To: Design
From: Engineering manager, nursery furniture
Subject: Kick-off, rocking baby crib

Parents in small flats want one white crib that rocks the baby to sleep, rolls from room to room, and can be lowered at the front so that nobody has to lift a child over the full height. We plan 20,000 a year.

**What it must do**
- Take a standard 1200 x 600 mm mattress, at two heights at least 150 mm apart. The parent changes the height without loosening the frame.
- Lower the top of the front by at least 75 mm.
- Keep the front from being opened by a child: two release points at least 850 mm apart, each needing two different actions and no more than 30 N of push.
- Rock sideways, no more than 8 degrees each way, and always come back to level.
- Roll through a 760 mm doorway. While it rolls, whatever it rocks on stays at least 25 mm off the floor.

**Loads**
- 300 N down anywhere on the base, for a child who jumps.
- 300 N down anywhere on the raised front, for an adult who leans.
- 250 N outward, halfway up a side.

**Limits**
- No more than 15 kg.
- Sold flat, with no panel larger than 1400 x 800 mm. The buyer finishes it at home with ordinary hand tools.
- Indoor use, wiped with a damp cloth, chewed by children.
- EN 716 applies. Among other things it allows no gap over 65 mm between bars, and no open hole that a 7 mm finger can enter.

**Cost and making**
- Factory cost of 50 euros, for a shelf price under 150.
- We are a joinery works. We have no press for bending or laminating wood, and tooling money stretches only to small tools for fittings. Nobody on the line will fit parts by hand.

---

**What the brief comes down to**

Three loads size the wood: 300 N on one base slat, 300 N on the raised front, and 250 N on one upright slat. The harder problem is that the crib must rock, roll and open without any of the three spoiling the frame.

**Decisions**

1. **Only a bar drops, not the whole front.** A sliding front side would hold about 2.9 litres of beech, or 2.1 kg, and could not tie the two ends together. I fix the front side and slide a plain bar above it. The bar is 0.64 litres, about 0.5 kg. It drops 90 mm, from latched to lying on the front top rail.

2. **Four flat panels and a loose base.** Two ends, two sides and a slatted base pack flat. The longest is the rear side, 1200 x 667 mm, and the widest are the ends, 938 x 684 mm with their runners. Confirmat screws, 7 x 70, join them: they cut their own thread in a 5 mm pilot, so these joints need no inserts.

3. **Beech in a few strip sections.** Cost decides this. Side rails, base rails and bar, seven pieces, share a 20 x 28 mm section. All 38 upright slats share 25 x 12 mm.
   - Upright slat: 250 N on a 611 mm span gives 38.2 Nm. Over 482 mm³ that is 79 MPa, against about 105 MPa for beech.
   - Base slat, 28 x 15 mm: 300 N on 571 mm gives 42.8 Nm. Over 819 mm³ that is 52 MPa.

4. **Thirteen slats a side, six an end.** Nine and four would save slats and mortises, but leave 98 mm gaps in the sides, where EN 716 allows 65. A child could be trapped in them. Thirteen leave 62.5 mm, and six an end leave 60 mm. The base has thirteen too, with 59.5 mm between them, where nine would leave 95 mm. At its ends the gap is still too wide, and it needs a fourteenth.

5. **Rocking on shallow arcs.** The runner's radius is 1800 mm. On its runners the whole crib is only 938 mm high, so its centre of mass always lies below the arc's centre, and evenly loaded it returns to level. The tips are 22 mm deep and end the swing: their corners lie 1810 mm from the arc's centre and touch at about 5 degrees. A runner as long as the doorway allows, 760 mm, would touch at 4.2 degrees with the same tips. I keep it to 684 mm.

6. **Casters that unscrew.** Wheels fixed below the arc would stop the rocking. Bought twin-wheel casters with brakes and M8 stems go into threaded bushes in the runner's tips and hold the arc 40 mm off the floor.

7. **The base hangs on brackets.** If the base hung on wood screws, each change of height would wear the threads that carry the child. Four brackets of 4 mm S355 steel are bolted to the posts with M6 bolts, and the second holes are 180 mm higher. The free holes are 6.5 mm, too small for the 7 mm finger. At the low level four wood screws tie the base to the lower side rails, so that the sides cannot bow.

8. **Two rods guide the bar.** They are 6.35 mm steel in 7.2 mm holes, which needs no hand fitting. A push of 100 N on one rod, midway along its 124 mm free length, gives 3.1 Nm and 123 MPa, which S355 carries. A plastic lug caps each rod and is screwed to the post.

9. **A hook that must be unloaded first.** A plain spring hook would open with one push of about 4 N, which a child can give. Each hook therefore has a square-edged tooth, 3 mm high, standing in a pocket under the bar. The adult lifts the bar 4 mm, then presses the button toward the post. The lugs stop the bar 6 mm above its latched height. The bar's ends are mitred 13 degrees, so on the way up they bend the hooks aside by themselves.

**Making 20,000 a year**

- Slats: moulded strip with round edges, sawn to length. The edges match routed mortises.
- Rails and bar: moulded strip, sawn and routed. The frame rails' ends are bored in a jig; the bar's are mitred on the saw.
- Posts: routed and drilled. Through-holes are alike on both faces, so one front post and one rear post serve left and right.
- Arched end rails and runners: routed from straight stock, since we cannot bend wood.
- Wood finish: white paint.
- Lugs and catches: moulded acetal, with draft. The catch's pad and button are hollow.
- Brackets: a progressive die, which also draws and taps the collar for the bolt. Zinc plated.
- Rods: cut from wire, chamfered, zinc plated.
- Bought: confirmats, wood screws, M6 bolts, caps, caster bushes, casters.

**Assembly**

At the works:
1. Glue the slats into the rails of the sides, ends and base.
2. Screw the posts to the end rails and cap the screws.
3. Screw on the runners and turn in the caster bushes.

At home:
4. Join the sides to the ends with eight confirmats.
5. Bolt on the brackets, which use the same 4 mm key. Lower the base onto them and drive its four wood screws.
6. Stand the rods in the front top rail and slide the bar down them, pockets down.
7. Put each catch on its lug and each lug on its rod, and screw the lug to the post. Raise the bar until both ends click.
8. Screw in the casters when wanted.

**Check against the brief**

- Mattress: met. The space is 1200 x 612 mm, with no spare length between the posts.
- Two heights, 150 mm apart: met, 180 mm, and no frame screw is loosened.
- Front lowered 75 mm: met, 90 mm.
- Release: met by calculation. The buttons are 1177 mm apart, and each end needs a lift and a push of about 4.3 N. So light a push protects nobody; the lift is the lock.
- Rocking: the swing is met, about 5 degrees. The return to level is met with the crib empty or the child in the middle, and missed when the child lies to one side, which leaves the crib leaning. Fold-down feet must keep it level when not rocked; does the buyer accept the lean while rocking?
- Doorway: met, 686 mm over the catch buttons and runners.
- Floor clearance: met, 40 mm.
- 300 N on the base: met by calculation in the slats, the base rails and the brackets. The slats see 52 MPa. At the upper level a base rail spans 1130 mm between the shelves, and 300 N on its middle gives 84.8 Nm, or about 38 MPa at the mortise. At the upper level, 300 N on the tip of one bracket's shelf acts 33 mm from the middle of its upright leg and gives 9.9 Nm. Over 48 mm³ that is 206 MPa, against a yield point of 355 MPa. Soft DC01 sheet of 3 mm would see about 370 MPa, which is above its yield point, and the shelf might stay bent. The impact test is still to be done.
- 300 N on the raised front: missed. The bar sees 35 MPa. With all the load at one end I estimate 55 MPa in the hook's throat. Acetal yields near 65 MPa, so the hook must be thicker. Its back already meets the post at the end of its swing, so its thickness, its distance from the post and its swing have to be worked out together, and then tested.
- 250 N on a side: met by calculation, 79 MPa in the slat.
- Mass: missed. As drawn it is about 15.0 kg, with nothing in hand. The wood is 19.7 litres at 0.72 kg/l, or 14.2 kg, and the fittings add about 0.8 kg. The second bar, with the front slats 40 mm shorter, and a fourteenth base slat make it about 15.5 kg, before the feet. The frame must be made lighter to come back under 15 kg, and which sections can give up 0.5 kg and the mass of the feet has to be worked out.
- Flat panels, hand tools: met. A hex key and a cross-head screwdriver do the frame and fittings; the casters take a 13 mm spanner.
- EN 716: missed. There is a 90 mm opening under the raised bar, and the lowered bar has neither lock nor finger gap. A second bar must split the opening, with a lock and 12 mm finger gaps when down, and the front top rail must go 40 mm down: this leaves openings of 51 mm and a drop of 78 mm. What carries the second bar, and how both bars lock when down, has to be worked out. At the upper level 66 mm stay open between the base's last slat and the end slats. Fourteen base slats at a pitch of 87.4 mm would leave 59.4 mm between them and 23 mm at each end; the base's wood screws must then move 23 mm toward the middle to clear them. The height is met: the raised bar stands 610 mm over the low base, where 600 is needed. With the base and lower rails 50 mm higher it would be 560 mm.
- Wiping and chewing: to be tested on the paint.
- Factory cost: not costed. It has to be worked out against the 50 euros before release.

Other trade-offs:
- All four casters have brakes, though EN 716 wants only two of the four to lock. With one kind in the box, the buyer cannot put the braked ones in the wrong place.
- Lifted by one end, the bar racks on its rods.
- At the upper level the base is not tied to the sides, and I expect it to sag about 3 mm under a 15 kg child lying on it, and about 24 mm under 300 N on its middle slat.
- The caster bush has only 7.7 mm of wood on each side, and its thread cuts 0.75 mm deep. Whether it holds when the loaded crib is pushed over a door sill has to be tested before release; if it doesn't, the runner's tips must be thicker.

**A child can still be trapped**

The 90 mm opening under the raised bar can trap a child, and the crib must not be sold this way. The second bar with its lock and the lower front top rail, the thicker hook, the fourteenth base slat, the fold-down feet and the lighter frame are not in the model yet, and all of them hold up its release.

design.py (build123d, millimetres) builds the pieces and their assembly, and ends with product, the parts list, where each made piece names the folder of its shop programs. Its other words: bodies: what moves as one, the first standing still; joins: how the copies of a body hold; joints: a tree, each at 0 in the pose drawn; after: joints that move first; holds_by: the pair that keeps a setting, or hand, or load; stops: copies that meet at the end of a range; rolls: how it runs on the floor; order: each copy with the way it comes from, and how far; show: about six seconds of the product at work; along: threaded on before the wire is fixed; limbs: a latch, tab or flap that bends as part of its piece; carries: the load of its use; yearly: how many are made in a year; spec: the ratings, loads, sizes and flows of such a product.

FILE: design.py
"""White wooden crib on runners and casters, with a front bar that drops on two rods."""
from math import cos, radians, sin, tan

from build123d import *


# Frame. Heights are taken from the floor, with the casters fitted.
INSIDE_L, OUTSIDE_W = 1200, 660  # between the posts, and over them
EDGE_R = 3
POST_T, POST_W, POST_L = 22, 45, 865
POST_OUTER_R, POST_INNER_R = 10, 4  # corners of its top
POST_X, POST_Y = (INSIDE_L + POST_T) / 2, (OUTSIDE_W - POST_W) / 2
FOOT_Z = 85
RAIL_T, RAIL_H, RAIL_INSET = 20, 28, 4
RAIL_Y = OUTSIDE_W / 2 - RAIL_INSET - RAIL_T / 2
LOWER_Z, FRONT_Z, REAR_Z = 280, 765, 919  # middles of the side rails

# Slats
SLAT_W, SLAT_T = 25, 12
SLATS, SLAT_PITCH = 13, 87.5  # leaves gaps of 62.5, where EN 716 allows 65
END_SLATS, END_PITCH = 6, 85
SLAT_ENTRY, GLUE_GAP, MORTISE_ROOM = 15, 0.2, 0.5

# End panels
END_L = OUTSIDE_W - 2 * POST_W
END_RAIL_Z, END_RAIL_H, END_SCREW_Z = 273, 46, 302  # underside, height, screw
ARCH_Z, ARCH_END_H, ARCH_RISE, ARCH_SCREW_Z = 920, 27, 31, 933
SPARE_D, SPARE_PITCH, SPARE_DEPTH = 5, 268, 10  # free bores on the inside of the lower end rail
RUNNER_L, RUNNER_T, RUNNER_H, RUNNER_TIP_H = 684, 28, 45, 22
RUNNER_R, RUNNER_BLEND_R, RUNNER_CORNER_R = 1800, 60, 4
RUNNER_SCREW_Y = 319

# Base
BASE_SLAT_W, BASE_SLAT_T = 28, 15  # one slat alone bears a child's jump
BASE_ENTRY = 12
BASE_LIFT = 180  # the upper level over the lower
BASE_PLAY, BASE_END_GAP = 0.5, 9.5  # to each side rail, and to each post, clear of the bolts' tips
BASE_Y = RAIL_Y - RAIL_T - BASE_PLAY
BASE_L = INSIDE_L - 2 * BASE_END_GAP
BRACKET_T, BRACKET_W, BRACKET_TOP, BRACKET_SHELF, BRACKET_R, BRACKET_CORNER_R = 4, 18, 11, 35, 4, 3
COLLAR_H = 2  # drawn out of the bracket and tapped for its bolt
TIE_X = 3.5 * SLAT_PITCH  # screws from the base into the lower side rails

# Screws and their holes
CONFIRMAT_D, CONFIRMAT_L, CONFIRMAT_HEAD, CONFIRMAT_KEY, CONFIRMAT_NECK = 7, 70, 10, 4, 20  # confirmat 7 x 70
CLEAR_D, SINK_D, PILOT_D, PILOT_ROOM = 7.2, 10.5, 5, 2
BORE_DEPTH = 15  # the end rails' screws sit this deep, under caps
TIE_D, TIE_L, TIE_HEAD, TIE_CLEAR, TIE_PILOT = 4, 35, 8, 4.5, 2.8  # wood screw 4 x 35
LUG_SCREW_D, LUG_SCREW_L, LUG_SCREW_HEAD = 6, 40, 12  # 6 x 40, for two diameters of thread in the lug
BOLT_D, BOLT_L, BOLT_PITCH, BOLT_HEAD, BOLT_HEAD_H = 6, 30, 1, 10.5, 3.3  # ISO 7380 M6 x 30, on the confirmats' key
BOLT_CLEAR = 6.5  # the free level's holes stay open, and EN 716's finger of 7 cannot enter them
CAP_D, CAP_H = 13, 1.5
CAP_SHANK, CAP_WALL, CAP_RIBS, CAP_RIB_H = 10, 1, 4, 0.6
CAP_GRIP = 0.08  # the ribs are 11 across when free, and are drawn as the counterbore squeezes them

# Drop bar, rods and lugs
BAR_Z, BAR_GAP = 883, 12  # its middle when latched; from the toe of its end to the post
BAR_L = INSIDE_L - 2 * BAR_GAP
BAR_MITRE = 13  # its ends are the catches' lead-in, and a bar let go short of the click slides off them
BAR_SETBACK = RAIL_H * tan(radians(BAR_MITRE))
LIP, POCKET_W, POCKET_L, POCKET_DEPTH = 3.5, 3.6, 13, 3.5  # a square-walled pocket under each end takes the catch's tooth
POCKET_X = BAR_L / 2 - LIP - POCKET_W / 2
ROD_D = 6.35
ROD_L, ROD_OFFSET, ROD_CHAMFER = 142.7, 26, 0.5  # offset: from the post; the length leaves 0.8 of end play
ROD_X = INSIDE_L / 2 - ROD_OFFSET
ROD_SLIDE_D, ROD_SEAT_D, ROD_SEAT_DEPTH = 7.2, 6.8, 8
LUG_Z, WALL, DRAFT, BORE_DRAFT = 911, 2.5, 1, 0.6
LUG_FLANGE_D, LUG_NECK_D, LUG_EYE_D, LUG_TOP = 16, 11.5, 12, 6
LUG_HEX, LUG_SHORT, HEX_PLAY = 12.2, 0.5, 0.1  # a snug hexagon keys the catch, and ends short so that the screw clamps it
LUG_SOCKET_D, LUG_PILOT, LUG_PILOT_END = 6.65, 4.8, 20.5  # the socket is snug, as the rod keeps lug and catch from turning
BAR_DOWN = BAR_Z - FRONT_Z - RAIL_H
BAR_UP = LUG_Z - LUG_FLANGE_D / 2 - BAR_Z - RAIL_H / 2

# Catches. Their x is taken from the post, their y and z from the lug's screw.
STANDOFF, LEAF_W, LEAF_T = 13, 24, 1.2  # the leaf hangs plumb over the bar's lip, so that load does not swing the hook out
PAD_H, PAD_R, ROOT_R = 16, 3, 0.8
CATCH_WALL, SLEEVE_WALL, CORE_R = 1.8, 1.5, 0.5  # pad and button are hollow behind
HOOK_W, LEDGE_T, HEEL_T, HEEL_RELIEF = 10, 4, 3.2, 1
NOSE_LEAD, NOSE_LEAD_H = 2, 3.5
NOSE_RELIEF, NOSE_TILT, NOSE_TWIST = 1, 16, 5  # a facet keeps the tooth clear of the bar when the button tilts and twists the hook
TOOTH_H, TOOTH_T, TOOTH_PLAY = 3, 1.8, 0.7  # square, so that no push frees it until the bar is lifted
TOOTH_W = 6  # narrower than the ledge, so that it finds its pocket with all the catch's play
GUARD_GAP = 1.5  # beside the leaf, a fixed wall shuts the room behind it off from the child
BUTTON_Y, BUTTON_W, BUTTON_H, BUTTON_DEPTH = -21.5, 12, 15, 13  # the thumb's button passes in front of the post
CATCH_SWING, BAR_LIFT = 14, 4  # the hook's degrees until it meets the post; the lift that frees the teeth
LEAF_FACE, LEAF_ROOT = STANDOFF + LEAF_T, -PAD_H / 2 - ROOT_R
LEDGE_Z = BAR_Z - RAIL_H / 2 - LUG_Z
HOOK_TOP, HOOK_FOOT = LEDGE_Z + TOOTH_H, LEDGE_Z - LEDGE_T
HEEL_FACE, TOOTH_X = BAR_GAP - TOOTH_PLAY, BAR_GAP + LIP + TOOTH_PLAY
KNEE_Z = HOOK_TOP + (LEAF_FACE - HEEL_FACE) / tan(radians(BAR_MITRE))

# Casters: twin wheels of 40, with an M8 x 15 stem
CASTER_Y, CASTER_TRAIL = 302, 14
CASTER_TURNS = (15, 20, 90, 20)
WHEEL_D, WHEEL_W, CASTER_W, AXLE_D = 40, 11, 36, 5
HOOD_D, HOOD_W, BOSS_D, BOSS_TOP = 45, 27, 13, 47
PEDAL_L, PEDAL_W, PEDAL_T = 8, 16, 3  # of the brake
STEM_D, STEM_L, STEM_PITCH, STEM_HEX, STEM_HEX_H = 8, 15, 1.25, 13, 8
BUSH_D, BUSH_L, BUSH_PILOT, BUSH_KEY, FLANGE_D, FLANGE_T = 12.5, 19, 11, 8.1, 15, 1  # screw-in insert M8 x 20
TIP_Z = FOOT_Z - RUNNER_TIP_H
STEM_Z = TIP_Z - FLANGE_T

# Worked out
FRONT_SLAT_L = FRONT_Z - LOWER_Z - RAIL_H + 2 * SLAT_ENTRY
REAR_SLAT_L = REAR_Z - LOWER_Z - RAIL_H + 2 * SLAT_ENTRY
END_SLAT_L = ARCH_Z - END_RAIL_Z - END_RAIL_H + 2 * SLAT_ENTRY
BASE_SLAT_L = 2 * BASE_Y - RAIL_T + 2 * BASE_ENTRY
SLAT_XS = [(i - (SLATS - 1) / 2) * SLAT_PITCH for i in range(SLATS)]
END_SLAT_XS = [(i - (END_SLATS - 1) / 2) * END_PITCH for i in range(END_SLATS)]
SIDE_PILOT = CONFIRMAT_L - POST_T + PILOT_ROOM
END_PILOT = CONFIRMAT_L - POST_W + BORE_DEPTH + PILOT_ROOM
FOOT_PILOT = CONFIRMAT_L - RUNNER_TIP_H + PILOT_ROOM
TIE_DEPTH = TIE_L - RAIL_T + 1
FOOT_SCREW_Y = POST_Y - RUNNER_SCREW_Y
END_SCREWS = (END_SCREW_Z - FOOT_Z, ARCH_SCREW_Z - FOOT_Z)
# Holes through a post's thickness: y, z, diameter, countersink
POST_HOLES = [(POST_Y - BASE_Y, LOWER_Z + lift - FOOT_Z, BOLT_CLEAR, None) for lift in (0, BASE_LIFT)]
POST_HOLES += [(POST_Y - RAIL_Y, LOWER_Z - FOOT_Z, CLEAR_D, SINK_D)]
FRONT_POST_HOLES = POST_HOLES + [(POST_Y - RAIL_Y, FRONT_Z - FOOT_Z, CLEAR_D, SINK_D), (POST_Y - RAIL_Y, LUG_Z - FOOT_Z, BOLT_CLEAR, LUG_SCREW_HEAD)]
REAR_POST_HOLES = POST_HOLES + [(POST_Y - RAIL_Y, REAR_Z - FOOT_Z, CLEAR_D, SINK_D)]
ON_BASE = (Align.CENTER, Align.CENTER, Align.MIN)
HANGING = (Align.CENTER, Align.CENTER, Align.MAX)


def strip(length, height):
    """Moulded rail stock along x."""
    with BuildPart() as stock:
        with BuildSketch(Plane.YZ):
            RectangleRounded(RAIL_T, height, EDGE_R)
        extrude(amount=length / 2, both=True)
    return stock.part


def mortises(face, places, w=SLAT_W, t=SLAT_T, entry=SLAT_ENTRY):
    """The row of round-ended pockets under a face, to be cut away."""
    with BuildPart() as pockets:
        with BuildSketch(face), Locations([(x, 0) for x in places]):
            SlotOverall(w + GLUE_GAP, t + GLUE_GAP)
        extrude(amount=-entry - MORTISE_ROOM)
    return pockets.part


def end_pilots(length, depth, z=0):
    """The confirmats' pilot holes in both ends of a rail, to be cut away."""
    with BuildPart() as pilots:
        with Locations([Plane((side * length / 2, 0, z), z_dir=(side, 0, 0)) for side in (-1, 1)]):
            Cylinder(PILOT_D / 2, depth, align=HANGING)
    return pilots.part


def post_outline():
    with BuildSketch() as outline:
        Rectangle(POST_W, POST_L, align=(Align.CENTER, Align.MIN))
        for side, radius in ((-1, POST_OUTER_R), (1, POST_INNER_R)):
            fillet(outline.vertices().sort_by_distance((side * POST_W / 2, POST_L, 0))[0], radius)
    return outline.sketch


def post(holes):
    """Its outer edge is at -y. Both faces are alike, so one post serves left and right."""
    with BuildPart() as body:
        extrude(Plane.YZ * post_outline(), amount=POST_T / 2, both=True)
        fillet([e for e in body.edges() if abs(e.center().X) > POST_T / 2 - 0.1 and e.center().Z > 0], EDGE_R)
        for y, z, d, sink in holes:
            with Locations([Plane((side * POST_T / 2, y, z), z_dir=(side, 0, 0)) for side in (-1, 1)]):
                if sink:
                    CounterSinkHole(d / 2, sink / 2, POST_T, 90)
                else:
                    Hole(d / 2, POST_T)
        with Locations([Plane((0, BORE_DEPTH - POST_W / 2, z), z_dir=(0, -1, 0)) for z in END_SCREWS]):
            Cylinder(SINK_D / 2, BORE_DEPTH, align=ON_BASE, mode=Mode.SUBTRACT)
            CounterSinkHole(CLEAR_D / 2, SINK_D / 2, POST_W, 90)
        with Locations(Plane((0, FOOT_SCREW_Y, 0), z_dir=(0, 0, -1))):
            Hole(PILOT_D / 2, FOOT_PILOT)
    return body.part


def make_front_post():
    return post(FRONT_POST_HOLES)


def make_rear_post():
    return post(REAR_POST_HOLES)


def arch_outline():
    """A crown between two hollows of the same radius."""
    half, top = END_L / 2, ARCH_END_H + ARCH_RISE
    turn = ARCH_END_H + ARCH_RISE / 2
    with BuildSketch() as outline:
        with BuildLine():
            Polyline((-half, ARCH_END_H), (-half, 0), (half, 0), (half, ARCH_END_H))
            ThreePointArc((-half / 2, turn), (0, top), (half / 2, turn))
            for side in (-1, 1):
                TangentArc((side * half, ARCH_END_H), (side * half / 2, turn), tangent=(-side, 0))
        make_face()
    return outline.sketch


def make_arched_rail():
    with BuildPart() as rail:
        extrude(Plane.XZ * arch_outline(), amount=RAIL_T / 2, both=True)
        fillet([e for e in rail.edges() if abs(e.center().Y) > RAIL_T / 2 - 0.1 and e.length > ARCH_END_H + 1], EDGE_R)
        add(mortises(-Plane.XY, END_SLAT_XS), mode=Mode.SUBTRACT)
        add(end_pilots(END_L, END_PILOT, ARCH_SCREW_Z - ARCH_Z), mode=Mode.SUBTRACT)
    return rail.part


def make_lower_end_rail():
    with BuildPart() as rail:
        add(strip(END_L, END_RAIL_H))
        add(mortises(Plane.XY.offset(END_RAIL_H / 2), END_SLAT_XS), mode=Mode.SUBTRACT)
        add(end_pilots(END_L, END_PILOT, END_SCREW_Z - END_RAIL_Z - END_RAIL_H / 2), mode=Mode.SUBTRACT)
        with Locations(Plane.XZ.offset(RAIL_T / 2)), GridLocations(SPARE_PITCH, 0, 2, 1):
            Hole(SPARE_D / 2, SPARE_DEPTH)
    return rail.part


def runner_outline():
    """A flat top on a rocking arc; the flat tips carry the casters and end the swing."""
    with BuildSketch() as outline:
        with Locations((0, RUNNER_R - RUNNER_H)):
            Circle(RUNNER_R)
        Rectangle(RUNNER_L, RUNNER_H + 1, align=(Align.CENTER, Align.MAX), mode=Mode.INTERSECT)
        Rectangle(RUNNER_L, RUNNER_TIP_H, align=(Align.CENTER, Align.MAX))
        fillet([v for v in outline.vertices() if abs(v.X) < RUNNER_L / 2 - 1], RUNNER_BLEND_R)
        fillet([v for v in outline.vertices() if abs(v.X) > RUNNER_L / 2 - 1], RUNNER_CORNER_R)
    return outline.sketch


def make_runner():
    with BuildPart() as runner:
        extrude(Plane.XZ * runner_outline(), amount=RUNNER_T / 2, both=True)
        fillet([e for e in runner.edges() if abs(e.center().Y) > RUNNER_T / 2 - 0.1], EDGE_R)
        with Locations(-Plane.XY.offset(-RUNNER_TIP_H)):
            with GridLocations(2 * RUNNER_SCREW_Y, 0, 2, 1):
                CounterSinkHole(CLEAR_D / 2, SINK_D / 2, RUNNER_H, 90)
            with GridLocations(2 * CASTER_Y, 0, 2, 1):
                Hole(BUSH_PILOT / 2)
    return runner.part


def make_rear_top_rail():
    with BuildPart() as rail:
        add(strip(INSIDE_L, RAIL_H))
        add(mortises(Plane.XY.offset(RAIL_H / 2), SLAT_XS), mode=Mode.SUBTRACT)
        add(end_pilots(INSIDE_L, SIDE_PILOT), mode=Mode.SUBTRACT)
    return rail.part


def make_front_top_rail():
    with BuildPart() as rail:
        add(make_rear_top_rail())
        with Locations(-Plane.XY.offset(-RAIL_H / 2)), GridLocations(2 * ROD_X, 0, 2, 1):
            Hole(ROD_SEAT_D / 2, ROD_SEAT_DEPTH)
    return rail.part


def make_lower_side_rail():
    with BuildPart() as rail:
        add(make_rear_top_rail())
        with Locations(-Plane.XZ.offset(-RAIL_T / 2)), GridLocations(2 * TIE_X, 0, 2, 1):
            Hole(TIE_PILOT / 2, TIE_DEPTH)
    return rail.part


def make_base_rail():
    inside = -Plane.XZ.offset(-RAIL_T / 2)
    with BuildPart() as rail:
        add(strip(BASE_L, RAIL_H))
        add(mortises(inside, SLAT_XS, BASE_SLAT_W, BASE_SLAT_T, BASE_ENTRY), mode=Mode.SUBTRACT)
        with Locations(inside), GridLocations(2 * TIE_X, 0, 2, 1):
            CounterSinkHole(TIE_CLEAR / 2, TIE_HEAD / 2, RAIL_T, 90)
    return rail.part


def make_drop_bar():
    with BuildPart() as bar:
        add(strip(BAR_L, RAIL_H))
        with BuildSketch(Plane.XZ):
            Trapezoid(BAR_L, RAIL_H, 90 - BAR_MITRE)
        extrude(amount=RAIL_T, both=True, mode=Mode.INTERSECT)
        with GridLocations(2 * ROD_X, 0, 2, 1):
            Hole(ROD_SLIDE_D / 2)
        with BuildSketch(Plane.XY.offset(-RAIL_H / 2)), GridLocations(2 * POCKET_X, 0, 2, 1):
            SlotOverall(POCKET_L, POCKET_W, rotation=90)
        extrude(amount=POCKET_DEPTH, mode=Mode.SUBTRACT)
    return bar.part


def slat(length, w=SLAT_W, t=SLAT_T):
    with BuildPart() as body:
        with BuildSketch():
            SlotOverall(w, t)
        extrude(amount=length)
    return body.part


def make_front_slat():
    return slat(FRONT_SLAT_L)


def make_rear_slat():
    return slat(REAR_SLAT_L)


def make_end_slat():
    return slat(END_SLAT_L)


def make_base_slat():
    return slat(BASE_SLAT_L, BASE_SLAT_W, BASE_SLAT_T)


def make_base_bracket():
    """Bolted to the post by itself, so that the base drops onto its shelf."""
    shelf, under = -RAIL_H / 2, -RAIL_H / 2 - BRACKET_T
    with BuildPart() as bracket:
        with BuildSketch(Plane.XZ) as section:
            Polygon((0, under), (BRACKET_SHELF, under), (BRACKET_SHELF, shelf), (BRACKET_T, shelf), (BRACKET_T, BRACKET_TOP), (0, BRACKET_TOP), align=None)
            fillet(section.vertices().sort_by_distance((BRACKET_T, shelf, 0))[0], BRACKET_R)
            fillet(section.vertices().sort_by_distance((0, under, 0))[0], BRACKET_R + BRACKET_T)
        extrude(amount=BRACKET_W / 2, both=True)
        top = bracket.edges().filter_by(Axis.X).group_by(Axis.Z)[-1]
        fillet(top + bracket.edges().filter_by(Axis.Z).group_by(Axis.X)[-1], BRACKET_CORNER_R)
        with Locations(Plane.YZ):
            Cylinder((BOLT_D + BRACKET_T) / 2, BRACKET_T + COLLAR_H, align=ON_BASE)
            Hole(BOLT_D / 2)
    return bracket.part


def make_guide_rod():
    with BuildPart() as rod:
        Cylinder(ROD_D / 2, ROD_L, align=ON_BASE)
        chamfer(rod.edges().filter_by(GeomType.CIRCLE), ROD_CHAMFER)
    return rod.part


def lug_socket():
    """The blind hole that takes the rod's head."""
    with BuildPart() as socket:
        with BuildSketch(Plane((ROD_OFFSET, 0, -LUG_FLANGE_D / 2))):
            Circle(LUG_SOCKET_D / 2)
        extrude(amount=LUG_FLANGE_D / 2 + LUG_TOP - WALL, taper=BORE_DRAFT)
    return socket.part


def lug_pilot():
    """The hole in which the screw cuts its thread."""
    with BuildPart() as pilot:
        with BuildSketch(Plane.YZ):
            Circle(LUG_PILOT / 2)
        extrude(amount=LUG_PILOT_END, taper=BORE_DRAFT)
    return pilot.part


def make_rod_lug():
    """The origin is on the screw's axis at the post's face, and x points along the bar."""
    with BuildPart() as lug:
        with BuildSketch():
            Polygon((LEAF_FACE, 0), (ROD_OFFSET, 0), (ROD_OFFSET, LUG_NECK_D / 2), (LEAF_FACE + 1.5 * WALL, LUG_NECK_D / 2),
                    (LEAF_FACE + WALL / 2, LUG_FLANGE_D / 2), (LEAF_FACE, LUG_FLANGE_D / 2), align=None)
        revolve(axis=Axis.X)
        with BuildSketch(Plane.YZ.offset(LEAF_FACE)):
            RegularPolygon(LUG_HEX / 2, 6, major_radius=False)
        extrude(amount=LUG_SHORT - LEAF_FACE, taper=DRAFT)
        for height in (LUG_TOP, -LUG_FLANGE_D / 2):
            with BuildSketch(), Locations((ROD_OFFSET, 0)):
                Circle(LUG_EYE_D / 2)
            extrude(amount=height, taper=DRAFT)
        add([lug_socket(), lug_pilot()], mode=Mode.SUBTRACT)
    return lug.part


def catch_socket():
    """The hole through the catch's pad that takes the lug's hexagon."""
    with BuildPart() as socket:
        with BuildSketch(Plane.YZ.offset(LEAF_FACE)):
            RegularPolygon((LUG_HEX + HEX_PLAY) / 2, 6, major_radius=False)
        extrude(amount=-LEAF_FACE, taper=DRAFT)
    return socket.part


def hook_throat():
    """The room between the heel and the tooth, which takes the bar's lip."""
    with BuildSketch() as throat:
        Polygon((HEEL_FACE, LEDGE_Z), (TOOTH_X, LEDGE_Z), (TOOTH_X, HOOK_TOP), (HEEL_FACE, HOOK_TOP), align=None)
        for x, radius in ((HEEL_FACE, TOOTH_PLAY), (TOOTH_X, TOOTH_PLAY / 2)):
            fillet(throat.vertices().sort_by_distance((x, LEDGE_Z, 0))[0], radius)
    return throat.sketch


def catch_front(reach):
    """All that lies before the catch's face, which steps back along the bar's mitre."""
    with BuildPart() as front:
        with BuildSketch(Plane.XZ):
            Polygon((LEAF_FACE, reach), (LEAF_FACE, KNEE_Z), (HEEL_FACE, HOOK_TOP), (HEEL_FACE, -reach), (reach, -reach), (reach, reach), align=None)
        extrude(amount=reach, both=True)
    return front.part

def make_left_catch():
    """A leaf on a pad, placed like the lug. Its hook carries the bar, and its flat underside stops a bar that is upside down."""
    face, heel = Plane.YZ.offset(LEAF_FACE), Plane.YZ.offset(HEEL_FACE)
    half, top, back, nose = LEAF_W / 2, PAD_H / 2, HEEL_FACE - HEEL_T, TOOTH_X + TOOTH_T
    root, guard, rear = STANDOFF - 2 * ROOT_R, half + GUARD_GAP, half + GUARD_GAP + CATCH_WALL
    with BuildPart() as catch:
        with BuildSketch(face) as pad:
            Polygon((-half, top), (-half, -top), (guard, -top), (guard, HOOK_FOOT), (rear, HOOK_FOOT), (rear, top), align=None)
            fillet(pad.vertices().group_by(Axis.Y)[-1], PAD_R)
        extrude(amount=-LEAF_FACE, taper=DRAFT)
        with BuildSketch(Plane.YZ) as hollows:
            with Locations(((rear - half) / 2, 0)):
                Rectangle(rear + half - 2 * CATCH_WALL, PAD_H - 2 * CATCH_WALL)
            RegularPolygon(LUG_HEX / 2 + SLEEVE_WALL, 6, major_radius=False, mode=Mode.SUBTRACT)
            fillet(hollows.vertices(), CORE_R)
        extrude(amount=LEAF_FACE - CATCH_WALL, taper=BORE_DRAFT, mode=Mode.SUBTRACT)
        add(catch_front(100), mode=Mode.SUBTRACT)
        with BuildSketch(Plane.XZ) as leaf:
            Polygon((LEAF_FACE, ROOT_R - top), (root, ROOT_R - top), (root, -top), (STANDOFF, -top), (STANDOFF, KNEE_Z),
                    (back, HOOK_TOP), (back, LEDGE_Z), (back + HEEL_RELIEF, HOOK_FOOT), (HEEL_FACE, HOOK_FOOT), (HEEL_FACE, HOOK_TOP), (LEAF_FACE, KNEE_Z), align=None)
            fillet(leaf.vertices().sort_by_distance((STANDOFF, -top, 0))[0], ROOT_R)
        extrude(amount=half, both=True)
        for width, end in ((HOOK_W, BAR_GAP + LIP), (TOOTH_W, nose)):
            with BuildSketch(heel), Locations((0, (HOOK_TOP + HOOK_FOOT) / 2)):
                Rectangle(width, HOOK_TOP - HOOK_FOOT)
            extrude(amount=end - HEEL_FACE, taper=DRAFT)
        chamfer(catch.edges().sort_by_distance((nose, 0, HOOK_FOOT))[0], NOSE_LEAD_H, NOSE_LEAD, reference=catch.faces().sort_by(Axis.X)[-1])
        with Locations(Plane((nose - NOSE_RELIEF, 0, HOOK_TOP), z_dir=(1, tan(radians(NOSE_TWIST)), tan(radians(NOSE_TILT))))):
            Cylinder(HOOK_W, TOOTH_T, align=ON_BASE, mode=Mode.SUBTRACT)
        extrude(Plane.XZ * hook_throat(), amount=HOOK_W, both=True, mode=Mode.SUBTRACT)
        with BuildSketch(heel):
            Polygon((-half, HOOK_TOP), (BUTTON_Y, HOOK_TOP), (BUTTON_Y, HOOK_FOOT), (-half, HOOK_FOOT), align=None)
        extrude(amount=-WALL)
        with BuildSketch(heel), Locations((BUTTON_Y, HOOK_TOP - BUTTON_H / 2)):
            RectangleRounded(BUTTON_W, BUTTON_H, CATCH_WALL)
        extrude(amount=-BUTTON_DEPTH, taper=DRAFT)
        with BuildSketch(heel.offset(-BUTTON_DEPTH)), Locations((BUTTON_Y, HOOK_TOP - BUTTON_H / 2)), GridLocations(0, (BUTTON_H - CATCH_WALL) / 2, 1, 2):
            RectangleRounded(BUTTON_W - 2 * CATCH_WALL, (BUTTON_H - 3 * CATCH_WALL) / 2, CORE_R)
        extrude(amount=BUTTON_DEPTH - WALL, taper=DRAFT, mode=Mode.SUBTRACT)
        add(catch_socket(), mode=Mode.SUBTRACT)
    return catch.part


def make_right_catch():
    return mirror(make_left_catch(), Plane.YZ)


def make_screw_cap():
    """Too flat for a child to grip; a blade lifts it when the screw needs tightening."""
    r = SINK_D / 2 - CAP_RIB_H
    with BuildPart() as cap:
        Cylinder(CAP_D / 2, CAP_H, align=ON_BASE)
        fillet(cap.edges().sort_by(Axis.Z)[-1], 0.8 * CAP_H)
        Cylinder(r, CAP_SHANK, align=HANGING)
        with Locations([(0, 0, -CAP_SHANK * (i + 1) / (CAP_RIBS + 1)) for i in range(CAP_RIBS)]):
            Cylinder((SINK_D + CAP_GRIP) / 2, CAP_RIB_H)
        Cylinder(r - CAP_WALL, CAP_SHANK, align=HANGING, mode=Mode.SUBTRACT)
    return cap.part


def make_caster_bush():
    """Its coarse outer thread cuts into the runner, and its M8 thread takes the caster's stem."""
    with BuildPart() as bush:
        Cylinder(BUSH_D / 2, BUSH_L, align=ON_BASE)
        Cylinder(FLANGE_D / 2, FLANGE_T, align=HANGING)
        Hole(STEM_D / 2)
        with BuildSketch(Plane.XY.offset(-FLANGE_T)):
            RegularPolygon(BUSH_KEY / 2, 6, major_radius=False)
        extrude(amount=BUSH_KEY / 2, mode=Mode.SUBTRACT)
    return bush.part


def make_bracket_bolt():
    """The origin is under its head."""
    with BuildPart() as bolt:
        Cylinder(BOLT_HEAD / 2, BOLT_HEAD_H, align=ON_BASE)
        fillet(bolt.edges().sort_by(Axis.Z)[-1], BOLT_HEAD_H - 0.5)
        Cylinder(BOLT_D / 2, BOLT_L, align=HANGING)
        chamfer(bolt.edges().sort_by(Axis.Z)[0], 0.6 * BOLT_PITCH)
        with BuildSketch(Plane.XY.offset(BOLT_HEAD_H)):
            RegularPolygon(CONFIRMAT_KEY / 2, 6, major_radius=False)
        extrude(amount=-CONFIRMAT_KEY / 2, mode=Mode.SUBTRACT)
    return bolt.part


def make_confirmat():
    """The origin is on top of its head."""
    r, rim = CONFIRMAT_D / 2, (SINK_D - CONFIRMAT_HEAD) / 2
    with BuildPart() as screw:
        with BuildSketch(Plane.XZ):
            Polygon((0, 0), (0, -CONFIRMAT_L), (PILOT_D / 2, -CONFIRMAT_L), (r, r - CONFIRMAT_L), (r, r - SINK_D / 2),
                    (CONFIRMAT_HEAD / 2, -rim), (CONFIRMAT_HEAD / 2, 0), align=None)
        revolve(axis=Axis.Z)
        with BuildSketch():
            RegularPolygon(CONFIRMAT_KEY / 2, 6, major_radius=False)
        extrude(amount=-CONFIRMAT_KEY, mode=Mode.SUBTRACT)
    return screw.part


def wood_screw(d, length, head):
    with BuildPart() as screw:
        with BuildSketch(Plane.XZ):
            Polygon((0, 0), (0, -length), (d / 24, -length), (d / 2, 1.2 * d - length), (d / 2, (d - head) / 2), (head / 2, 0), align=None)
        revolve(axis=Axis.Z)
        with BuildSketch():
            Rectangle(head / 2, d / 5)
            Rectangle(d / 5, head / 2)
        extrude(amount=-d / 3, mode=Mode.SUBTRACT)
    return screw.part


def make_caster_stem():
    """The origin is on the face of its collar."""
    with BuildPart() as stem:
        Cylinder(STEM_D / 2, STEM_L, align=ON_BASE)
        Cylinder(STEM_D / 2, STEM_Z - BOSS_TOP, align=HANGING)
        with BuildSketch():
            RegularPolygon(STEM_HEX / 2, 6, major_radius=False)
        extrude(amount=-STEM_HEX_H)
    return stem.part


def make_caster_body():
    """The origin is on the floor under the stem, and the wheels trail toward -x."""
    axle = Plane((-CASTER_TRAIL, 0, WHEEL_D / 2), x_dir=(1, 0, 0), z_dir=(0, -1, 0))
    web = CASTER_W - 2 * WHEEL_W - 1
    with BuildPart() as body:
        with BuildSketch(axle):
            Circle(HOOD_D / 2)
            Circle(WHEEL_D / 2 + 0.8, mode=Mode.SUBTRACT)
            with Locations((0, -WHEEL_D / 8)):
                Rectangle(HOOD_D, HOOD_D, align=(Align.CENTER, Align.MAX), mode=Mode.SUBTRACT)
        extrude(amount=HOOD_W / 2, both=True)
        with BuildSketch(axle):
            Circle(WHEEL_D / 2 + 1.5)
            with Locations((0, -WHEEL_D / 4)):
                Rectangle(HOOD_D, HOOD_D, align=(Align.CENTER, Align.MAX), mode=Mode.SUBTRACT)
        extrude(amount=web / 2, both=True)
        with Locations((0, 0, WHEEL_D / 2)):
            Cylinder(BOSS_D / 2, BOSS_TOP - WHEEL_D / 2, align=ON_BASE)
        fillet(body.edges().sort_by(Axis.Z)[-1], 1.5)
        with Locations((1 - CASTER_TRAIL - HOOD_D / 2, 0, WHEEL_D / 2)):
            Box(PEDAL_L, PEDAL_W, PEDAL_T, align=(Align.MAX, Align.CENTER, Align.MIN))
        with Locations(axle):
            Hole(AXLE_D / 2 + 0.1)
    return body.part


def make_caster_wheel():
    """Its outer face is at z = 0."""
    with BuildPart() as wheel:
        Cylinder(WHEEL_D / 2, WHEEL_W, align=HANGING)
        fillet(wheel.edges().filter_by(GeomType.CIRCLE), 2)
        with BuildSketch():
            Circle(WHEEL_D / 2 - 4)
            Circle(AXLE_D, mode=Mode.SUBTRACT)
        extrude(amount=-1, mode=Mode.SUBTRACT)
        Hole(AXLE_D / 2)
    return wheel.part


def make_caster_axle():
    with BuildPart() as axle:
        Cylinder(AXLE_D / 2, CASTER_W)
    return axle.part


def toward(point, direction):
    """Puts a screw's head at a point, facing a direction."""
    return Location(Plane(point, z_dir=direction))


SIDES = (-1, 1)
CORNERS = [(x, y) for y in SIDES for x in SIDES]  # front left, front right, rear left, rear right
OUTER_X = INSIDE_L / 2 + POST_T
SIDE_SCREWS = [(-RAIL_Y, LOWER_Z), (-RAIL_Y, FRONT_Z), (RAIL_Y, LOWER_Z), (RAIL_Y, REAR_Z)]
END_SEATS = [(x, y, z) for x in SIDES for y in SIDES for z in (END_SCREW_Z, ARCH_SCREW_Z)]
CASTERS = [Location((x * POST_X, y * CASTER_Y, 0), turn) for (x, y), turn in zip(CORNERS, CASTER_TURNS)]
AXLES = [caster * Location((-CASTER_TRAIL, 0, WHEEL_D / 2), (90, 0, 0)) for caster in CASTERS]

if __name__ == "__main__":
    front_post, rear_post, runner = make_front_post(), make_rear_post(), make_runner()
    arched_rail, lower_end_rail, lower_side_rail, base_rail = make_arched_rail(), make_lower_end_rail(), make_lower_side_rail(), make_base_rail()
    front_slat, rear_slat, end_slat, base_slat = make_front_slat(), make_rear_slat(), make_end_slat(), make_base_slat()
    bracket, rod, lug, cap, bush = make_base_bracket(), make_guide_rod(), make_rod_lug(), make_screw_cap(), make_caster_bush()
    confirmat, tie_screw, lug_screw = make_confirmat(), wood_screw(TIE_D, TIE_L, TIE_HEAD), wood_screw(LUG_SCREW_D, LUG_SCREW_L, LUG_SCREW_HEAD)
    bolt, stem, caster_body, wheel, axle = make_bracket_bolt(), make_caster_stem(), make_caster_body(), make_caster_wheel(), make_caster_axle()
    slat_foot = LOWER_Z + RAIL_H / 2 - SLAT_ENTRY
    assembly = Compound(children=[
        *[Location((x * POST_X, -POST_Y, FOOT_Z)) * front_post for x in SIDES],  # Front post
        *[Location((x * POST_X, POST_Y, FOOT_Z), 180) * rear_post for x in SIDES],  # Rear post
        *[Location((x * POST_X, 0, ARCH_Z), 90) * arched_rail for x in SIDES],  # Arched rail
        *[Location((x * POST_X, 0, END_RAIL_Z + END_RAIL_H / 2), -90 * x) * lower_end_rail for x in SIDES],  # Lower end rail
        *[Location((x * POST_X, y, END_RAIL_Z + END_RAIL_H - SLAT_ENTRY), 90) * end_slat for x in SIDES for y in END_SLAT_XS],  # End slat
        *[Location((x * POST_X, 0, FOOT_Z), 90) * runner for x in SIDES],  # Runner
        *[Location((0, y * RAIL_Y, LOWER_Z), 90 + 90 * y) * lower_side_rail for y in SIDES],  # Lower side rail
        Location((0, -RAIL_Y, FRONT_Z), (180, 0, 0)) * make_front_top_rail(),  # Front top rail-1
        Location((0, RAIL_Y, REAR_Z), (180, 0, 0)) * make_rear_top_rail(),  # Rear top rail-1
        *[Location((x, -RAIL_Y, slat_foot)) * front_slat for x in SLAT_XS],  # Front slat
        *[Location((x, RAIL_Y, slat_foot)) * rear_slat for x in SLAT_XS],  # Rear slat
        *[Location((0, y * BASE_Y, LOWER_Z), 90 + 90 * y) * base_rail for y in SIDES],  # Base rail
        *[Location((x, BASE_SLAT_L / 2, LOWER_Z), (90, 0, 0)) * base_slat for x in SLAT_XS],  # Base slat
        *[Location((x * INSIDE_L / 2, y * BASE_Y, LOWER_Z), 90 + 90 * x) * bracket for x, y in CORNERS],  # Base bracket
        *[toward((x * OUTER_X, y * BASE_Y, LOWER_Z), (x, 0, 0)) * bolt for x, y in CORNERS],  # Bracket bolt
        Location((0, -RAIL_Y, BAR_Z)) * make_drop_bar(),  # Drop bar-1
        *[Location((x * ROD_X, -RAIL_Y, FRONT_Z + RAIL_H / 2 - ROD_SEAT_DEPTH)) * rod for x in SIDES],  # Guide rod
        *[Location((x * INSIDE_L / 2, -RAIL_Y, LUG_Z), 90 + 90 * x) * lug for x in SIDES],  # Rod lug
        Location((-INSIDE_L / 2, -RAIL_Y, LUG_Z)) * make_left_catch(),  # Left catch-1
        Location((INSIDE_L / 2, -RAIL_Y, LUG_Z)) * make_right_catch(),  # Right catch-1
        *[toward((x * OUTER_X, -RAIL_Y, LUG_Z), (x, 0, 0)) * lug_screw for x in SIDES],  # Lug screw
        *[toward((x * OUTER_X, y, z), (x, 0, 0)) * confirmat for x in SIDES for y, z in SIDE_SCREWS],  # Side screw
        *[toward((x * POST_X, y * (OUTSIDE_W / 2 - BORE_DEPTH), z), (0, y, 0)) * confirmat for x, y, z in END_SEATS],  # End screw
        *[toward((x * POST_X, y * OUTSIDE_W / 2, z), (0, y, 0)) * cap for x, y, z in END_SEATS],  # Screw cap
        *[toward((x * POST_X, y * RUNNER_SCREW_Y, TIP_Z), (0, 0, -1)) * confirmat for x, y in CORNERS],  # Runner screw
        *[toward((x * TIE_X, y * (BASE_Y - RAIL_T / 2), LOWER_Z), (0, -y, 0)) * tie_screw for x, y in CORNERS],  # Base screw
        *[Location((x * POST_X, y * CASTER_Y, TIP_Z)) * bush for x, y in CORNERS],  # Caster bush
        *[Location((x * POST_X, y * CASTER_Y, STEM_Z)) * stem for x, y in CORNERS],  # Caster stem
        *[place * caster_body for place in CASTERS],  # Caster body
        *[place * axle for place in AXLES],  # Caster axle
        *[place * Rot(X=flip) * Pos(Z=CASTER_W / 2) * wheel for place in AXLES for flip in (0, 180)],  # Caster wheel
    ])


def copies(name, *numbers):
    return [f"{name}-{n}" for n in numbers]


def put(names, way=None, travel=None):
    return {"put": names, "from": way, "travel": travel} if way else {"put": names}


def made(name, material, finish):
    return {"folder": name.lower().replace(" ", "_"), "material": material, "finish": finish}


def end_panel(n):
    """Steps of the left (1) or right (2) end."""
    first = 4 * n - 3
    return {"group": f"end {n}", "steps": [
        put([f"Lower end rail-{n}"]),
        put(copies("End slat", *range(END_SLATS * (n - 1) + 1, END_SLATS * n + 1)), UP, 20),
        put([f"Arched rail-{n}"], UP, 20),
        put([f"Front post-{n}"], FRONT, 30),
        put([f"Rear post-{n}"], REAR, 30),
        put(copies("End screw", first, first + 1), FRONT, 90),
        put(copies("End screw", first + 2, first + 3), REAR, 90),
        put(copies("Screw cap", first, first + 1), FRONT, 15),
        put(copies("Screw cap", first + 2, first + 3), REAR, 15),
        put([f"Runner-{n}"], DOWN, 30),
        put(copies("Runner screw", n, n + 2), DOWN, 80),
        put(copies("Caster bush", n, n + 2), DOWN, 30)]}


def ladder(group, first, slats, second, way):
    return {"group": group, "steps": [put([first]), put(copies(slats, *THIRTEEN), way, 20), put([second], way, 20)]}


def hook_on(side, x):
    return {"put": [f"{side} catch-1"], "path": [[0, 0, -BAR_LIFT], [x * BAR_GAP, 0, 0]]}


def caster_parts(n):
    return [f"Caster stem-{n}", f"Caster body-{n}", f"Caster axle-{n}", *copies("Caster wheel", 2 * n - 1, 2 * n)]


def catch_limb(side, x):
    """The leaf bends under its pad, toward the post, once the bar is lifted off its tooth."""
    return {"name": f"{side.lower()} catch", "of": f"{side} catch-1", "range": [0, CATCH_SWING], "axis": [0, -x, 0],
            "box": [[-BAR_GAP * 2, BUTTON_Y - BUTTON_W, LEDGE_Z - BUTTON_H], [BAR_GAP * 2, (LEAF_W + GUARD_GAP) / 2, LEAF_ROOT]],
            "at": [x * (INSIDE_L / 2 - STANDOFF - LEAF_T / 2), -RAIL_Y, LUG_Z + LEAF_ROOT], "after": {"drop": BAR_LIFT}}


UP, DOWN, LEFT, RIGHT, FRONT, REAR = [0, 0, 1], [0, 0, -1], [-1, 0, 0], [1, 0, 0], [0, -1, 0], [0, 1, 0]
THIRTEEN, FOUR = range(1, SLATS + 1), range(1, 5)
WOOD = "beech"
WOODEN = ["Front post", "Rear post", "Arched rail", "Lower end rail", "End slat", "Runner", "Lower side rail", "Front top rail",
          "Rear top rail", "Front slat", "Rear slat", "Base rail", "Base slat", "Drop bar"]
CONFIRMAT = {"bought": "confirmat screw 7 x 70, 4 mm hex socket", "material": "bolt steel 23MnB4", "finish": "zinc steel", "grams": 15,
             "threads": [{"male": True, "d": CONFIRMAT_D, "pitch": -3, "from": [0, 0, -CONFIRMAT_NECK], "to": [0, 0, -CONFIRMAT_L]}]}
CASTER = "twin-wheel swivel castor with brake, 40 mm, M8 x 15 stem, 25 kg"
PRESSED = {"left catch": CATCH_SWING, "right catch": CATCH_SWING}
RELEASED = {"left catch": 0, "right catch": 0}

product = {
    "name": "Baby crib with runners, casters and a drop bar",
    "yearly": 20000,
    "pieces": {
        **{name: made(name, WOOD, "white paint") for name in WOODEN},
        **{name: made(name, "acetal (POM)", "white plastic") for name in ("Rod lug", "Left catch", "Right catch")},
        "Guide rod": made("Guide rod", "structural steel S355", "zinc steel"),
        "Base bracket": {**made("Base bracket", "structural steel S355", "zinc steel"),
                         "threads": [{"male": False, "d": BOLT_D, "pitch": BOLT_PITCH, "from": [0, 0, 0], "to": [BRACKET_T + COLLAR_H, 0, 0]}]},
        "Bracket bolt": {"bought": f"ISO7380 M{BOLT_D}x{BOLT_L}"},
        "Screw cap": {"bought": "ribbed cover cap 13 mm, for a hole of 10 to 10.5", "material": "LDPE", "finish": "#d9d9d7 plastic", "grams": 0.4},
        "Caster bush": {"bought": "flanged screw-in insert for wood, M8 x 20", "material": "zinc", "finish": "zinc steel", "grams": 7,
                        "threads": [{"male": True, "d": BUSH_D, "pitch": -2.5, "from": [0, 0, 0], "to": [0, 0, BUSH_L]},
                                    {"male": False, "d": STEM_D, "pitch": STEM_PITCH, "from": [0, 0, BUSH_KEY / 2 - FLANGE_T], "to": [0, 0, BUSH_L]}]},
        "Side screw": CONFIRMAT, "End screw": CONFIRMAT, "Runner screw": CONFIRMAT,
        "Lug screw": {"bought": f"WOOD {LUG_SCREW_D}x{LUG_SCREW_L}"},
        "Base screw": {"bought": f"WOOD {TIE_D}x{TIE_L}"},
        "Caster stem": {"bought": CASTER, "material": "mild steel S235", "finish": "zinc steel", "grams": 20,
                        "threads": [{"male": True, "d": STEM_D, "pitch": STEM_PITCH, "from": [0, 0, 0], "to": [0, 0, STEM_L]}]},
        "Caster body": {"bought": CASTER, "material": "PA6", "finish": "#303032 plastic", "grams": 14},
        "Caster axle": {"bought": CASTER, "material": "mild steel S235", "finish": "zinc steel", "grams": 6},
        "Caster wheel": {"bought": CASTER, "material": "PA6", "finish": "#303032 plastic", "grams": 7},
    },
    "bodies": {
        "frame": ["Front post-1"],
        "bar": ["Drop bar-1"],
        **{f"caster {n}": [f"Caster body-{n}"] for n in FOUR},
        **{f"wheels {n}": caster_parts(n)[2:] for n in FOUR},
    },
    "joins": [
        *[[f"Front slat-{n}", rail, "glue"] for n in THIRTEEN for rail in ("Lower side rail-1", "Front top rail-1")],
        *[[f"Rear slat-{n}", rail, "glue"] for n in THIRTEEN for rail in ("Lower side rail-2", "Rear top rail-1")],
        *[[f"Base slat-{n}", rail, "glue"] for n in THIRTEEN for rail in copies("Base rail", 1, 2)],
        *[[f"End slat-{i + 1}", f"{rail}-{i // END_SLATS + 1}", "glue"] for i in range(2 * END_SLATS) for rail in ("Lower end rail", "Arched rail")],
        *[[f"Screw cap-{i + 1}", f"{'Front' if y < 0 else 'Rear'} post-{1 if x < 0 else 2}", "press"] for i, (x, y, z) in enumerate(END_SEATS)],
    ],
    "limbs": [catch_limb("Left", -1), catch_limb("Right", 1)],
    "joints": [
        # Raised, the bar lies in the hooks of both catches. It is lifted off their teeth, both are pressed, and it is lowered onto the front top rail.
        {"name": "drop", "type": "slide", "on": "frame", "moves": "bar", "at": [0, -RAIL_Y, BAR_Z], "axis": UP,
         "range": [-BAR_DOWN, BAR_UP], "after": PRESSED, "holds_by": ["left catch", "Drop bar-1"]},
        *[{"name": f"swivel {n}", "type": "hinge", "on": "frame", "moves": f"caster {n}", "at": list(place.position), "axis": UP}
          for n, place in zip(FOUR, CASTERS)],
        *[{"name": f"wheel {n}", "type": "hinge", "on": f"caster {n}", "moves": f"wheels {n}", "at": list(place.position),
           "axis": [-sin(radians(turn)), cos(radians(turn)), 0]} for n, place, turn in zip(FOUR, AXLES, CASTER_TURNS)],
    ],

    # The base's upper level is no joint: the brackets are bolted to the posts' upper holes, and it lies on them without the wood screws
    "stops": [{"joint": "drop", "at": -BAR_DOWN, "between": ["Drop bar-1", "Front top rail-1"]},
              {"joint": "drop", "at": BAR_UP, "between": ["Drop bar-1", "Rod lug-1"]}],
    "rolls": {"along": RIGHT, "wheels": [[f"wheel {n}", f"Caster wheel-{2 * n}"] for n in FOUR]},

    "order": [
        end_panel(1), end_panel(2),
        ladder("front side", "Lower side rail-1", "Front slat", "Front top rail-1", UP),
        ladder("rear side", "Lower side rail-2", "Rear slat", "Rear top rail-1", UP),
        ladder("base", "Base rail-1", "Base slat", "Base rail-2", REAR),
        {"group": "bar with fittings", "steps": [
            put(["Drop bar-1"]), hook_on("Left", -1), hook_on("Right", 1),
            put(["Rod lug-1"], RIGHT, 20), put(["Rod lug-2"], LEFT, 20), put(copies("Guide rod", 1, 2), DOWN, 60)]},
        put(["@end 1"]),
        put(["@rear side"], RIGHT, 30), put(copies("Side screw", 3, 4), LEFT, 80),
        put(["@front side"], RIGHT, 30), put(copies("Side screw", 1, 2), LEFT, 80),
        put(["@end 2"], RIGHT, 30), put(copies("Side screw", 5, 6, 7, 8), RIGHT, 80),
        put(copies("Base bracket", 1, 3), RIGHT, 20), put(copies("Bracket bolt", 1, 3), LEFT, 40),
        put(copies("Base bracket", 2, 4), LEFT, 20), put(copies("Bracket bolt", 2, 4), RIGHT, 40),
        put(["@base"], UP, 730), put(copies("Base screw", 1, 2), REAR, 45), put(copies("Base screw", 3, 4), FRONT, 45),
        put(["@bar with fittings"], UP, 220), put(["Lug screw-1"], LEFT, 45), put(["Lug screw-2"], RIGHT, 45),
        *[put(caster_parts(n), DOWN, 25) for n in FOUR],
    ],
    "show": [
        {"move": {"drop": BAR_LIFT}, "seconds": 0.3},
        {"move": PRESSED, "seconds": 0.4},
        {"move": {"drop": -BAR_DOWN}, "seconds": 1.1},
        {"move": RELEASED, "seconds": 0.2},
        {"move": {"drop": -RAIL_H - LEDGE_T}, "seconds": 0.6},
        {"move": {"drop": BAR_LIFT, **PRESSED}, "seconds": 0.7},  # the rising bar's mitres bend the leaves aside
        {"move": RELEASED, "seconds": 0.2},
        {"move": {"drop": 0}, "seconds": 0.2},
        {"move": {f"swivel {n}": -turn for n, turn in zip(FOUR, CASTER_TURNS)}, "seconds": 0.8},
        {"move": {"roll": 300}, "seconds": 2},
    ],
    "carries": [{"on": copies("Base slat", *THIRTEEN), "newtons": 300}],
    "spec": {"size": [1280, 686, 978],  # the length is 1250 over the runners; the casters trail beyond them
             "loads": [{"on": "Drop bar-1", "newtons": 300, "way": DOWN, "at": [0, -RAIL_Y, BAR_Z + RAIL_H / 2]},
                       {"on": "Base slat-7", "newtons": 300, "way": DOWN, "at": [0, 0, LOWER_Z + BASE_SLAT_T / 2]},
                       {"on": "Rear slat-7", "newtons": 250, "way": REAR, "at": [0, RAIL_Y - SLAT_T / 2, (LOWER_Z + REAR_Z) / 2]}]},
}
